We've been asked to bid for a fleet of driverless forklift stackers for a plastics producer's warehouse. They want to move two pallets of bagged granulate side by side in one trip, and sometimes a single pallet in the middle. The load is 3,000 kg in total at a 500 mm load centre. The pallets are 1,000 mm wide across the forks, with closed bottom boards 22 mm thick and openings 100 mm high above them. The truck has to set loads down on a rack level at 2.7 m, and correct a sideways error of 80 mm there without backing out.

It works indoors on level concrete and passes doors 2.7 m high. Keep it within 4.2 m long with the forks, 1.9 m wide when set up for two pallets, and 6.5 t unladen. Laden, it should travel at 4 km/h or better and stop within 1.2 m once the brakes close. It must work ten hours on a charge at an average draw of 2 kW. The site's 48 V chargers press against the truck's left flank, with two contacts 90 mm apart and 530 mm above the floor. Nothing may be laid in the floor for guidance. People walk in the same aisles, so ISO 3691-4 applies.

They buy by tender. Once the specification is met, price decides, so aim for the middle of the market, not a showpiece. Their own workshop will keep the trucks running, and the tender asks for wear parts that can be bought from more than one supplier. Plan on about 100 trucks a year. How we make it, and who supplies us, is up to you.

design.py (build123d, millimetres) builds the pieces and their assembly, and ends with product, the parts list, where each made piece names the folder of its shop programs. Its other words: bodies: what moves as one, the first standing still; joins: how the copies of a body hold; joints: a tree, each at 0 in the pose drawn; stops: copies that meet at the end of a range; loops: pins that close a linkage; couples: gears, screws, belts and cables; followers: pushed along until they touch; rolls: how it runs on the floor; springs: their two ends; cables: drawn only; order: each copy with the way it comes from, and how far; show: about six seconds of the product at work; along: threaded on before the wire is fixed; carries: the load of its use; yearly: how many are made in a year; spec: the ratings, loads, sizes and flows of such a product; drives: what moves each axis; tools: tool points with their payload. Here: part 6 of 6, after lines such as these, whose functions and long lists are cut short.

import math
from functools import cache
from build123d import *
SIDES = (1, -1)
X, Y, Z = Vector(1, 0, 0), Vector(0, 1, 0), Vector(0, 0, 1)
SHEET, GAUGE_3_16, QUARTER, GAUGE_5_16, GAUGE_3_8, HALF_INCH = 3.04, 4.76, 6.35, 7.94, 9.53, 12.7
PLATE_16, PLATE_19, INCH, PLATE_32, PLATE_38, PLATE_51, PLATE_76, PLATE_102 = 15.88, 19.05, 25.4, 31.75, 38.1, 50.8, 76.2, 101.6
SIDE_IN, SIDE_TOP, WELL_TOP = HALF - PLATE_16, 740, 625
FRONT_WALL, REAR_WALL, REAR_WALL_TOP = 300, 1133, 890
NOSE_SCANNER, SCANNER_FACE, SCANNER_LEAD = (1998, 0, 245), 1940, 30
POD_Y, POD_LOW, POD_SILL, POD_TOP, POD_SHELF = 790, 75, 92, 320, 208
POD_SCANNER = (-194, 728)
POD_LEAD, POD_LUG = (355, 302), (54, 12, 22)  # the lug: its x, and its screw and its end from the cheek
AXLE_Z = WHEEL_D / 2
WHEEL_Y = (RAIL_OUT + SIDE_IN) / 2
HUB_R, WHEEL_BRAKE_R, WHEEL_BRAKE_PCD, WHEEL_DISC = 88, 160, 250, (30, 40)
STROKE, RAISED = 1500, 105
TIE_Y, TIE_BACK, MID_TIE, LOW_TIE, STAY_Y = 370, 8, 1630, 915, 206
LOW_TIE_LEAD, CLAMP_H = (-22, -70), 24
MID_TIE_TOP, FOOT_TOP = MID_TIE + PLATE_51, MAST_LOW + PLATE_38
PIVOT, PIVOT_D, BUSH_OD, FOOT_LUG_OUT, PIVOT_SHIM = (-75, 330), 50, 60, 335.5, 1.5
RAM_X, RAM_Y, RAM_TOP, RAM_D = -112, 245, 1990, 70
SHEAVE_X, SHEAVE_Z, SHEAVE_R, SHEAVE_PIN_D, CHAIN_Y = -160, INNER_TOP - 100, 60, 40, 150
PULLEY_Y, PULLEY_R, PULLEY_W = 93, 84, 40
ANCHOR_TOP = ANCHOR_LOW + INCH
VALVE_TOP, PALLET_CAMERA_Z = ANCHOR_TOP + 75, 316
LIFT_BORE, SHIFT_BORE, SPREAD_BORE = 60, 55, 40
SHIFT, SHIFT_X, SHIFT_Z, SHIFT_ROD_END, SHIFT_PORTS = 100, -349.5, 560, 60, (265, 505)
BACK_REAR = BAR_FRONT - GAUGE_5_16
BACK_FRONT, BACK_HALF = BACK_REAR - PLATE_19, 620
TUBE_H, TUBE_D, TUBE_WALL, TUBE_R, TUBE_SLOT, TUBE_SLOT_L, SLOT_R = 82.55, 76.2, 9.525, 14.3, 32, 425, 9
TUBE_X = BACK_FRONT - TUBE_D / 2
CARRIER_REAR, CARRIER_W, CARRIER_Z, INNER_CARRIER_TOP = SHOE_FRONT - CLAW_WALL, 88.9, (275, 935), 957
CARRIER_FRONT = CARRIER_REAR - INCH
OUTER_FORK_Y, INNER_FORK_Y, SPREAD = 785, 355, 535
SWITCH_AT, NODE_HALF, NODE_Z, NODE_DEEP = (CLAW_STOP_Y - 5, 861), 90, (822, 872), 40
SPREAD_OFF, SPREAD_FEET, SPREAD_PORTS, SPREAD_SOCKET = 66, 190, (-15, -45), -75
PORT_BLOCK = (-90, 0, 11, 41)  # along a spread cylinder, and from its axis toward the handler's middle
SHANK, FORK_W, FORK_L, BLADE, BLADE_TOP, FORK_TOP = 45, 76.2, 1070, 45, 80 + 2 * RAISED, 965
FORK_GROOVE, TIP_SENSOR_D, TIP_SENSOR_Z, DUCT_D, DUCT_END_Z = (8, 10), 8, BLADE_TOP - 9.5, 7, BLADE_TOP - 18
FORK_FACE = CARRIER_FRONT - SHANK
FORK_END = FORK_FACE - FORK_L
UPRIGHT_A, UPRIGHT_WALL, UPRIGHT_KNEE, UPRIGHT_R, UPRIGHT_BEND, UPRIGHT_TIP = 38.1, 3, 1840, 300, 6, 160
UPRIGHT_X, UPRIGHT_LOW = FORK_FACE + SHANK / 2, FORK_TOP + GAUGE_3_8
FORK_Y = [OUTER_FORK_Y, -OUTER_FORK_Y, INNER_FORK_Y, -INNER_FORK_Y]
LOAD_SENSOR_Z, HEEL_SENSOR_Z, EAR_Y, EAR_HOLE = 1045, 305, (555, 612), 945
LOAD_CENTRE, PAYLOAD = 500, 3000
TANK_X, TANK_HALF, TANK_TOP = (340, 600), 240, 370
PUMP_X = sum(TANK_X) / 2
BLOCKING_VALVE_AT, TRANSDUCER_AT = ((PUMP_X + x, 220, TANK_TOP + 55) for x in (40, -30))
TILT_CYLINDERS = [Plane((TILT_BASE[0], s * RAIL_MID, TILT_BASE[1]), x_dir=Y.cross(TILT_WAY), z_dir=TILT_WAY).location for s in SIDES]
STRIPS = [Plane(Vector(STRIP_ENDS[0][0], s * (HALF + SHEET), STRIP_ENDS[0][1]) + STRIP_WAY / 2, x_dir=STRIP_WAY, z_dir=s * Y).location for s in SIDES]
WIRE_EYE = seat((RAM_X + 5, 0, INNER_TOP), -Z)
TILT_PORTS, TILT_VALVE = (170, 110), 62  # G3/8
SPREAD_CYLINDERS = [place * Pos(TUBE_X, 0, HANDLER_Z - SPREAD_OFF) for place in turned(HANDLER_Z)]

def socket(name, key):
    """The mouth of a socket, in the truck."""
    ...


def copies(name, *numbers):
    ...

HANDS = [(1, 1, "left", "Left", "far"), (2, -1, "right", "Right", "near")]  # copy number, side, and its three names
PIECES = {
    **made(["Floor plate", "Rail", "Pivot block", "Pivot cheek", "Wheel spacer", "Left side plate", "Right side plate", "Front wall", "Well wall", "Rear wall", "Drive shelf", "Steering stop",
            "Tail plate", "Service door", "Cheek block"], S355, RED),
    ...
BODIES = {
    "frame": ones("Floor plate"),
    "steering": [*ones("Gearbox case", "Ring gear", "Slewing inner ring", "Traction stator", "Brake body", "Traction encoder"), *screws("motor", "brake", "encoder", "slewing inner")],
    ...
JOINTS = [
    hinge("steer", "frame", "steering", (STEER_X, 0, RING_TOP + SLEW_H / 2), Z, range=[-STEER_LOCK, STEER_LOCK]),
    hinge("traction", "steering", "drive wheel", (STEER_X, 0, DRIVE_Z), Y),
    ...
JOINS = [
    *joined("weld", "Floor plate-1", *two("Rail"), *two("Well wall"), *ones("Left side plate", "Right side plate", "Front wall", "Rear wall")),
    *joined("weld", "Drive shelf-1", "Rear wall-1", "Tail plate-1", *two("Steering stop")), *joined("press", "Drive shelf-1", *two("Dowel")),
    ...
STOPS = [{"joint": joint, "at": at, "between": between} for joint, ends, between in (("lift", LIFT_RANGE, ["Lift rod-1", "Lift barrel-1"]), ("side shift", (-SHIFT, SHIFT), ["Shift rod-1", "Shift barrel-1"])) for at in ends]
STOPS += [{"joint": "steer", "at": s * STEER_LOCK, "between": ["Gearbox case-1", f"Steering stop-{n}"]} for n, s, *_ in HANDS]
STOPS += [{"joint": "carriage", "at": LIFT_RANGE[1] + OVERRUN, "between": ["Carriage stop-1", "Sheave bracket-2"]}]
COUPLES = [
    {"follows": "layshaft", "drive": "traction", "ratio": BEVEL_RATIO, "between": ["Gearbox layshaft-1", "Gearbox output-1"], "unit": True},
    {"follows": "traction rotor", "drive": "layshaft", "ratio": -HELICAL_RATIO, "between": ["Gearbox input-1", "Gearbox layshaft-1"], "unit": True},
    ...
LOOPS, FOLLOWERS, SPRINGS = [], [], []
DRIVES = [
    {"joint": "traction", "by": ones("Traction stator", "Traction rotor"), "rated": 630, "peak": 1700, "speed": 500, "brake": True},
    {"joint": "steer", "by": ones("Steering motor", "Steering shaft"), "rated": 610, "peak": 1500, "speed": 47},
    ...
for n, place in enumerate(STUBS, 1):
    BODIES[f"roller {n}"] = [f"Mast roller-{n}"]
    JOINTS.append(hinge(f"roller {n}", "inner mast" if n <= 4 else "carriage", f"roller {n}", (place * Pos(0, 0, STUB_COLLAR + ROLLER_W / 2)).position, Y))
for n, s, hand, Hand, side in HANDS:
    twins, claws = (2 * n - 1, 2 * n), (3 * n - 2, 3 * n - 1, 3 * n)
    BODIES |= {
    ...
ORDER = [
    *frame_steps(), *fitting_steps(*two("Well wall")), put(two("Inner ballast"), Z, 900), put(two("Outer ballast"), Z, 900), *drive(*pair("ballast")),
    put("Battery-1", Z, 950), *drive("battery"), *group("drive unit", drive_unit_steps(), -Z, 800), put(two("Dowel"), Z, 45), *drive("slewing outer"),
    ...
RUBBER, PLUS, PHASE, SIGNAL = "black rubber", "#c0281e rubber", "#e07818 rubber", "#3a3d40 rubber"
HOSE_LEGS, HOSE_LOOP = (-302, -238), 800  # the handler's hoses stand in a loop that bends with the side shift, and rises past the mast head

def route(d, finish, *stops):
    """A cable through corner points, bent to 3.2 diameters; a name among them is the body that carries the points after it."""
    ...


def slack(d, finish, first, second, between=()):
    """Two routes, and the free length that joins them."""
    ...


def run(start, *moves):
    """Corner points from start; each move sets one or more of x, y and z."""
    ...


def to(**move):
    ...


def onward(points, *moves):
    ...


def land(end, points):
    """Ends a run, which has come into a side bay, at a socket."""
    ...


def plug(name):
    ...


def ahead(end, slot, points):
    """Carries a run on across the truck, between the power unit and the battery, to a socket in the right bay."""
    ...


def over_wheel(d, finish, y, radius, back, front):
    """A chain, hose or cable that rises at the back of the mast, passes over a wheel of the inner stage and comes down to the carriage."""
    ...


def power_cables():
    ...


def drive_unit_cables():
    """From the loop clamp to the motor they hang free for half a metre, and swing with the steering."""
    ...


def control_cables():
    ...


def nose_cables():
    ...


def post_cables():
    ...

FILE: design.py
def front_cables():
    safety, vehicle = (lambda k, unit=unit: socket(unit, k) for unit in ("safety controller", "vehicle controller"))
    cables = [route(6, SIGNAL, *ahead(vehicle(5), 0, run((PUMP_X + 80, 140, TANK_TOP + 70), to(x=PUMP_X + 105)))),
              route(5, SIGNAL, *ahead(plug("blocking valve"), 1, run(Vector(BLOCKING_VALVE_AT) + 45 * Y, to(y=295)))),
              route(5, SIGNAL, *ahead(safety(10), 2, run(Vector(TRANSDUCER_AT) + 55 * Y, to(y=315))))]
    for n, s, hand, *_ in HANDS:
        x, y = POD_SCANNER
        pod = [onward(start, to(y=s * (612 + 10 * j)), to(z=POD_LEAD[1] - 6 + 32 * j), to(x=POD_LEAD[0] + 6 - 12 * j, z=POD_LEAD[1] - 6 + 12 * j), to(y=s * (490 + 10 * j)))
               for j, start in enumerate(([(x, s * (y - 50), POD_SHELF - SCANNER_LEAD)], run((x, s * y, POD_TOP + SHEET - 40), to(z=260))))]
        leads = [(6, safety(4 + 2 * n), pod[0]), (6, safety(5 + 2 * n), pod[1]), (4, vehicle(5 + n), run((STRIPS[n - 1] * Pos(95, 0, 0)).position, to(y=s * 560))),
                 (6, plug(f"{hand} brake"), run((WHEEL_BRAKE_R, s * (SIDE_IN - 9), AXLE_Z), to(x=FRONT_WALL - 38), to(y=s * WHEEL_Y), to(x=FRONT_WALL + 100)))]
        cables += [route(d, SIGNAL, *(ahead(end, 8 + j, points) if s > 0 else land(end, points))) for j, (d, end, points) in enumerate(leads)]
    # Across the mast's pivot
    height = run((RAM_X + 47, 0, FOOT_TOP + 80), to(x=-20), to(z=PIVOT[1] - 30))
    tilt = run((LOW_TIE_LEAD[0], -26, LOW_TIE + 62), to(y=LOW_TIE_LEAD[1]), to(z=PIVOT[1] + 50), to(x=60, y=-125, z=PIVOT[1] - 30))
    for k, (end, y, points) in enumerate(((safety(11), -70, height), (vehicle(8), -125, tilt))):
        cables.append(route(5, SIGNAL, *ahead(end, 3 + k, ["outer mast", *points, "frame", *run((120, y, 220 - 30 * k), to(x=250, z=410), to(x=570))])))
    return cables


def carriage_cables():
    def up_mast(d, y):
        x = SHEAVE_X + PULLEY_R - 6 + d / 2
        return ["outer mast", (x, y, 250), (x, y, MID_TIE), (x, y, MID_TIE_TOP + CLAMP_H + 20)]

    def down_mast(d, y, z):
        return ["carriage", *run((SHEAVE_X - PULLEY_R + 6 - d / 2, y, VALVE_TOP + 40), to(z=z))]

    cables = []
    for y, end, slot, camera in ((9 - PULLEY_Y, socket("vehicle controller", 9), 6, []),
                                 (-9 - PULLEY_Y, socket("radio switch", 6), 7, [(-230, -40, 250), "handler", (-290, 0, PALLET_CAMERA_Z), (BACK_FRONT, 0, PALLET_CAMERA_Z)])):
        start = ahead(end, slot, run((100, y, 250), to(x=230, z=410), to(x=570)))[::-1]
        cables.append(over_wheel(7, SIGNAL, y, PULLEY_R - 2.5, [*start, *up_mast(7, y)], [*down_mast(7, y, 290 if camera else VALVE_TOP), *camera]))
    for s, port in zip(SIDES, (182, 207)):
        y = PULLEY_Y - s * 9
        cables.append(over_wheel(12, RUBBER, y, PULLEY_R, [(PUMP_X - 80, port, 410), (180, port, 410), (60, y, 250), *up_mast(12, y)], down_mast(12, y, VALVE_TOP)))
    return [*cables, route(5, SIGNAL, "carriage", *run((SHIFT_X, SHIFT_PORTS[1] + 15, SHIFT_Z - SHIFT_BORE / 2 - 12), to(z=460), to(y=110), to(x=-290)))]

def handler_cables():
    node_back, node_z, sensor_back = BACK_REAR + NODE_DEEP, sum(NODE_Z) / 2, UPRIGHT_X + UPRIGHT_A / 2 + 12
    lane = node_back - 8
    cables = [slack(7, SIGNAL, ["handler", *run((node_back, 0, node_z), to(x=node_back + 20))], ["carriage", *run((-262, 0, VALVE_TOP + 20), to(z=VALVE_TOP))])]
    for n, s, hand, *_ in HANDS:
        to_node = lambda points, z: onward(points, to(x=lane, y=s * (NODE_HALF + 60), z=node_z + z), to(y=s * NODE_HALF))
        outer = run((sensor_back, s * (OUTER_FORK_Y - 22), LOAD_SENSOR_Z), to(x=-412), to(y=s * 720, z=1005))
        inner = run((sensor_back, s * (INNER_FORK_Y + 22), LOAD_SENSOR_Z), to(x=TUBE_X), to(y=s * 450, z=990))
        cables += [
            route(7, RUBBER, f"{hand} outer fork", *outer, "handler", *to_node(run((-412, s * 420, 1005), to(z=EAR_HOLE), to(y=s * sum(EAR_Y) / 2), to(x=lane), to(y=s * 400)), 15)),
            route(10, RUBBER, f"{hand} inner fork", *inner, "handler", *to_node(run((TUBE_X, s * 710, 990), to(z=920), to(y=s * 490), to(x=lane)), 0)),  # in conduit, lying in a U on the top tube
            route(4, SIGNAL, "handler", *to_node(run((BACK_REAR + 6, s * (SWITCH_AT[0] - 10), SWITCH_AT[1] + 30), to(y=s * 330)), -15)),
            route(5, SIGNAL, "handler", *run(spread_port(n, SPREAD_SOCKET), to(x=HOSE_LEGS[0]), to(z=node_z), to(x=node_back))),
            route(3, SIGNAL, f"{hand} inner fork", *run((CARRIER_FRONT - 5, s * (INNER_FORK_Y - CARRIER_W / 2 - 6), HEEL_SENSOR_Z + 20), to(z=FORK_TOP), to(x=sensor_back - 6, z=LOAD_SENSOR_Z), to(y=s * (INNER_FORK_Y - 12)))),
        ]
        for fork, y in ((f"{hand} outer fork", s * OUTER_FORK_Y), (f"{hand} inner fork", s * INNER_FORK_Y)):
            back = CARRIER_FRONT - 4
            cables.append(route(3, SIGNAL, fork, *run((FORK_END + 38, y, TIP_SENSOR_Z), to(x=back, z=DUCT_END_Z), to(z=FORK_TOP - 8), to(x=back + 10, z=FORK_TOP + 2), to(z=LOAD_SENSOR_Z - 20))))
    return cables


def spread_port(n, along):
    return (SPREAD_CYLINDERS[n - 1] * Pos(TUBE_D / 2 + PLATE_19 - 1, along, sum(PORT_BLOCK[2:]) / 2)).position


def hoses():
    face, lines = PUMP_X - 80, [route(16, "zinc steel", (PUMP_X + 20, 60, TANK_TOP + 42), (PUMP_X + 20, 120, TANK_TOP + 42))]  # the pump's pressure pipe
    for k, (n, s, hand, *_) in enumerate(HANDS):
        port = 157 - 25 * k
        lines.append(route(16, RUBBER, *run((face, port, 410), to(x=225 + 30 * k), to(z=200), to(x=150, y=s * RAM_Y)), "outer mast", (20, s * RAM_Y, FOOT_TOP + 35), (RAM_X + 52, s * RAM_Y, FOOT_TOP + 35)))
        for j, along in enumerate(TILT_PORTS):
            ends = [(TILT_CYLINDERS[k] * Pos(-TILT_VALVE - off, 0, along)).position for off in (40, 0)]
            lines.append(route(10, RUBBER, *run((face, 207 - 50 * k - 25 * j, 450), to(x=352 - 16 * j * (s < 0)), to(z=650 + 25 * j + 12 * k), to(y=s * 260)), f"{hand} tilt barrel", *ends))
        lines.append(route(10, RUBBER, "carriage", *run((-280, 122 - 14 * k, VALVE_TOP), to(z=634 + 12 * k), to(x=SHIFT_X), to(y=SHIFT_PORTS[k]), to(z=SHIFT_Z + SHIFT_BORE / 2 + 12))))
        for along in SPREAD_PORTS:
            start = spread_port(n, along)
            lines.append(route(10, RUBBER, "handler", *run(start, to(x=HOSE_LEGS[0]), to(z=HOSE_LOOP)), "carriage", *run((HOSE_LEGS[1], start.Y, HOSE_LOOP), to(z=VALVE_TOP))))
    return lines


# Supply rails
#   48 V traction: battery B+, 400 A fuse, main contactor, pump and traction inverters (50 mm2, 350 A peak); steering drive from their studs, through a 50 A fuse (10 mm2, 40 A)
#   48 V auxiliary: the battery manager's fused outlet, which the key switches on, to the converter (2.5 mm2, 15 A) and to the traction inverter's key input,
#     whose resistor charges the three drives' common DC link before the contactor may close
#   48 V charge: the two contacts to the battery manager, which makes them live only at the charger (50 mm2 on M10 lugs, 200 A). Both poles are isolated from the frame
#   24 V: converter to the stop board (4 mm2; 16 A drawn, and the converter limits at 25), where each way out has its own fuse: safety controller 3 A, vehicle controller's logic 5 A,
#     computer 7.5 A; their cables carry it on to every sensor and lamp
#   24 V switched: four branches of the stop board, each with a 4 A fuse, a contact of K1 in its plus and one of K2 in its return (DC-13, 4 A): left wheel brake (1.7 A), right wheel brake (1.7 A),
#     the vehicle controller's isolated valve outputs (2.4 A), contactor coil with blocking valve (1.5 A). None shares a cable or a kind of plug with the permanent 24 V
# Drives
#   traction motor: traction inverter, three 35 mm2 phases; motor brake: its 24 V brake output; encoder: one channel to it, one to the safety controller
#   steering motor and its encoder: servo drive, one hybrid cable; pump motor: pump inverter, three 35 mm2 phases
#   lift, tilt and handler solenoids: vehicle controller, one multi-core cable; side-shift and spread valves: the same, by CAN over the right pulley
#   wheel brakes and blocking valve: the stop board, a two-core cable each
# Sensors
#   three scanners, four stop buttons, steering encoder, height encoder, lift pressure: safety controller, a two-channel cable each; from these it picks fields and speed, and refuses an overload
#   inclinometer, beacon, projectors, light strips: vehicle controller; battery manager: the drives' CAN line
#   side-shift transducer: the carriage valve's CAN node; spread transducers and fork switches: handler node, and from it the carriage valve
#   tip and heel sensors: looped through their fork's load sensor, whose cable goes to the handler node
#   lidar, three cameras, touch panel and aerials: radio switch, and from it the computer; buttons and status lamps: touch panel
# Stop: the safety controller takes the enable off the three drives (CAN and STO cable) and opens both relays. The contactor drops, every valve goes dead, the blocking valve shuts the lift
#   cylinders in, and springs close all three brakes. It restarts only when the break contacts of both relays and the contactor's mirror contact read closed,
#   and the watch line shows no switched branch bridged to either pole.
# Interlocks: lowering stops when the lift pressure falls under 1.5 MPa (2.9 unladen), which is a slack chain. Lifting is refused while the load sensors see a pallet on one fork pair only:
#   a single pallet is taken in the middle, on the closed forks.
# Oil: pump, pressure pipe, valve block, and hoses to each cylinder or over the left pulley to the carriage valve; it returns through the tank's lid and filter.
CABLES = [
    *power_cables(), *drive_unit_cables(), *control_cables(), *nose_cables(), *post_cables(), *front_cables(), *carriage_cables(), *handler_cables(), *hoses(),
    route(1.5, "steel", "outer mast", (RAM_X + 5, 0, FOOT_TOP + 130), "inner mast", (WIRE_EYE * Pos(0, 0, 33)).position),  # draw wire, 3270 out at full lift
    *(over_wheel(15, "blackened steel", s * CHAIN_Y, SHEAVE_R, ["outer mast", *run((SHEAVE_X + SHEAVE_R, s * CHAIN_Y, MID_TIE_TOP + 85), to(z=MID_TIE_TOP + 110))],
                 ["carriage", *run((SHEAVE_X - SHEAVE_R, s * CHAIN_Y, ANCHOR_TOP + 110), to(z=ANCHOR_TOP + 85))]) for s in SIDES),  # BL644 leaf chains, 98 kN each, drawn round
]

product = {
    "name": "Driverless counterbalanced stacker with a double pallet handler",
    "yearly": 100,
    "pieces": PIECES,
    "bodies": BODIES,
    "joins": JOINS,
    "joints": JOINTS,
    "stops": STOPS,
    "loops": LOOPS,
    "couples": COUPLES,
    "followers": FOLLOWERS,
    "springs": SPRINGS,
    "drives": DRIVES,
    "rolls": {"along": [1, 0, 0], "wheels": [["left wheel", "Load wheel tyre-1"], ["right wheel", "Load wheel tyre-2"], ["traction", "Drive wheel tyre-1"]], "driven_by": "traction"},
    "tools": [{"on": f"Fork-{k}", "at": [FORK_FACE - LOAD_CENTRE, y, BLADE_TOP], "payload_kg": PAYLOAD / 4} for k, y in enumerate(FORK_Y, 1)],
    "carries": [{"on": copies("Fork", 1, 2, 3, 4), "newtons": round(PAYLOAD * 9.81)}],
    "cables": CABLES,
    "order": ORDER,
    "show": [
        {"move": {"lift": -RAISED, "left spread": SPREAD, "right spread": SPREAD}, "seconds": 1},
        {"move": {"traction": -200, "left spread": 0, "right spread": 0}, "seconds": 1},
        {"move": {"lift": 150, "tilt": 4}, "seconds": 0.8},
        {"move": {"lift": STROKE - RAISED, "tilt": 0, "side shift": SHIFT}, "seconds": 1.6},
        {"move": {"lift": 0, "side shift": 0, "traction": 0}, "seconds": 1.4},
        {"move": {"steer": 90}, "seconds": 0.6},
        {"move": {"steer": 0}, "seconds": 0.6},
    ],
    # An indoor truck for level floors: it tips at 20 degrees empty, at 15 laden with the forks low, and at 5 laden at full height.
    "spec": {"grams": 5200000, "volts": 48, "watts": 2000, "run_hours": 10},
}
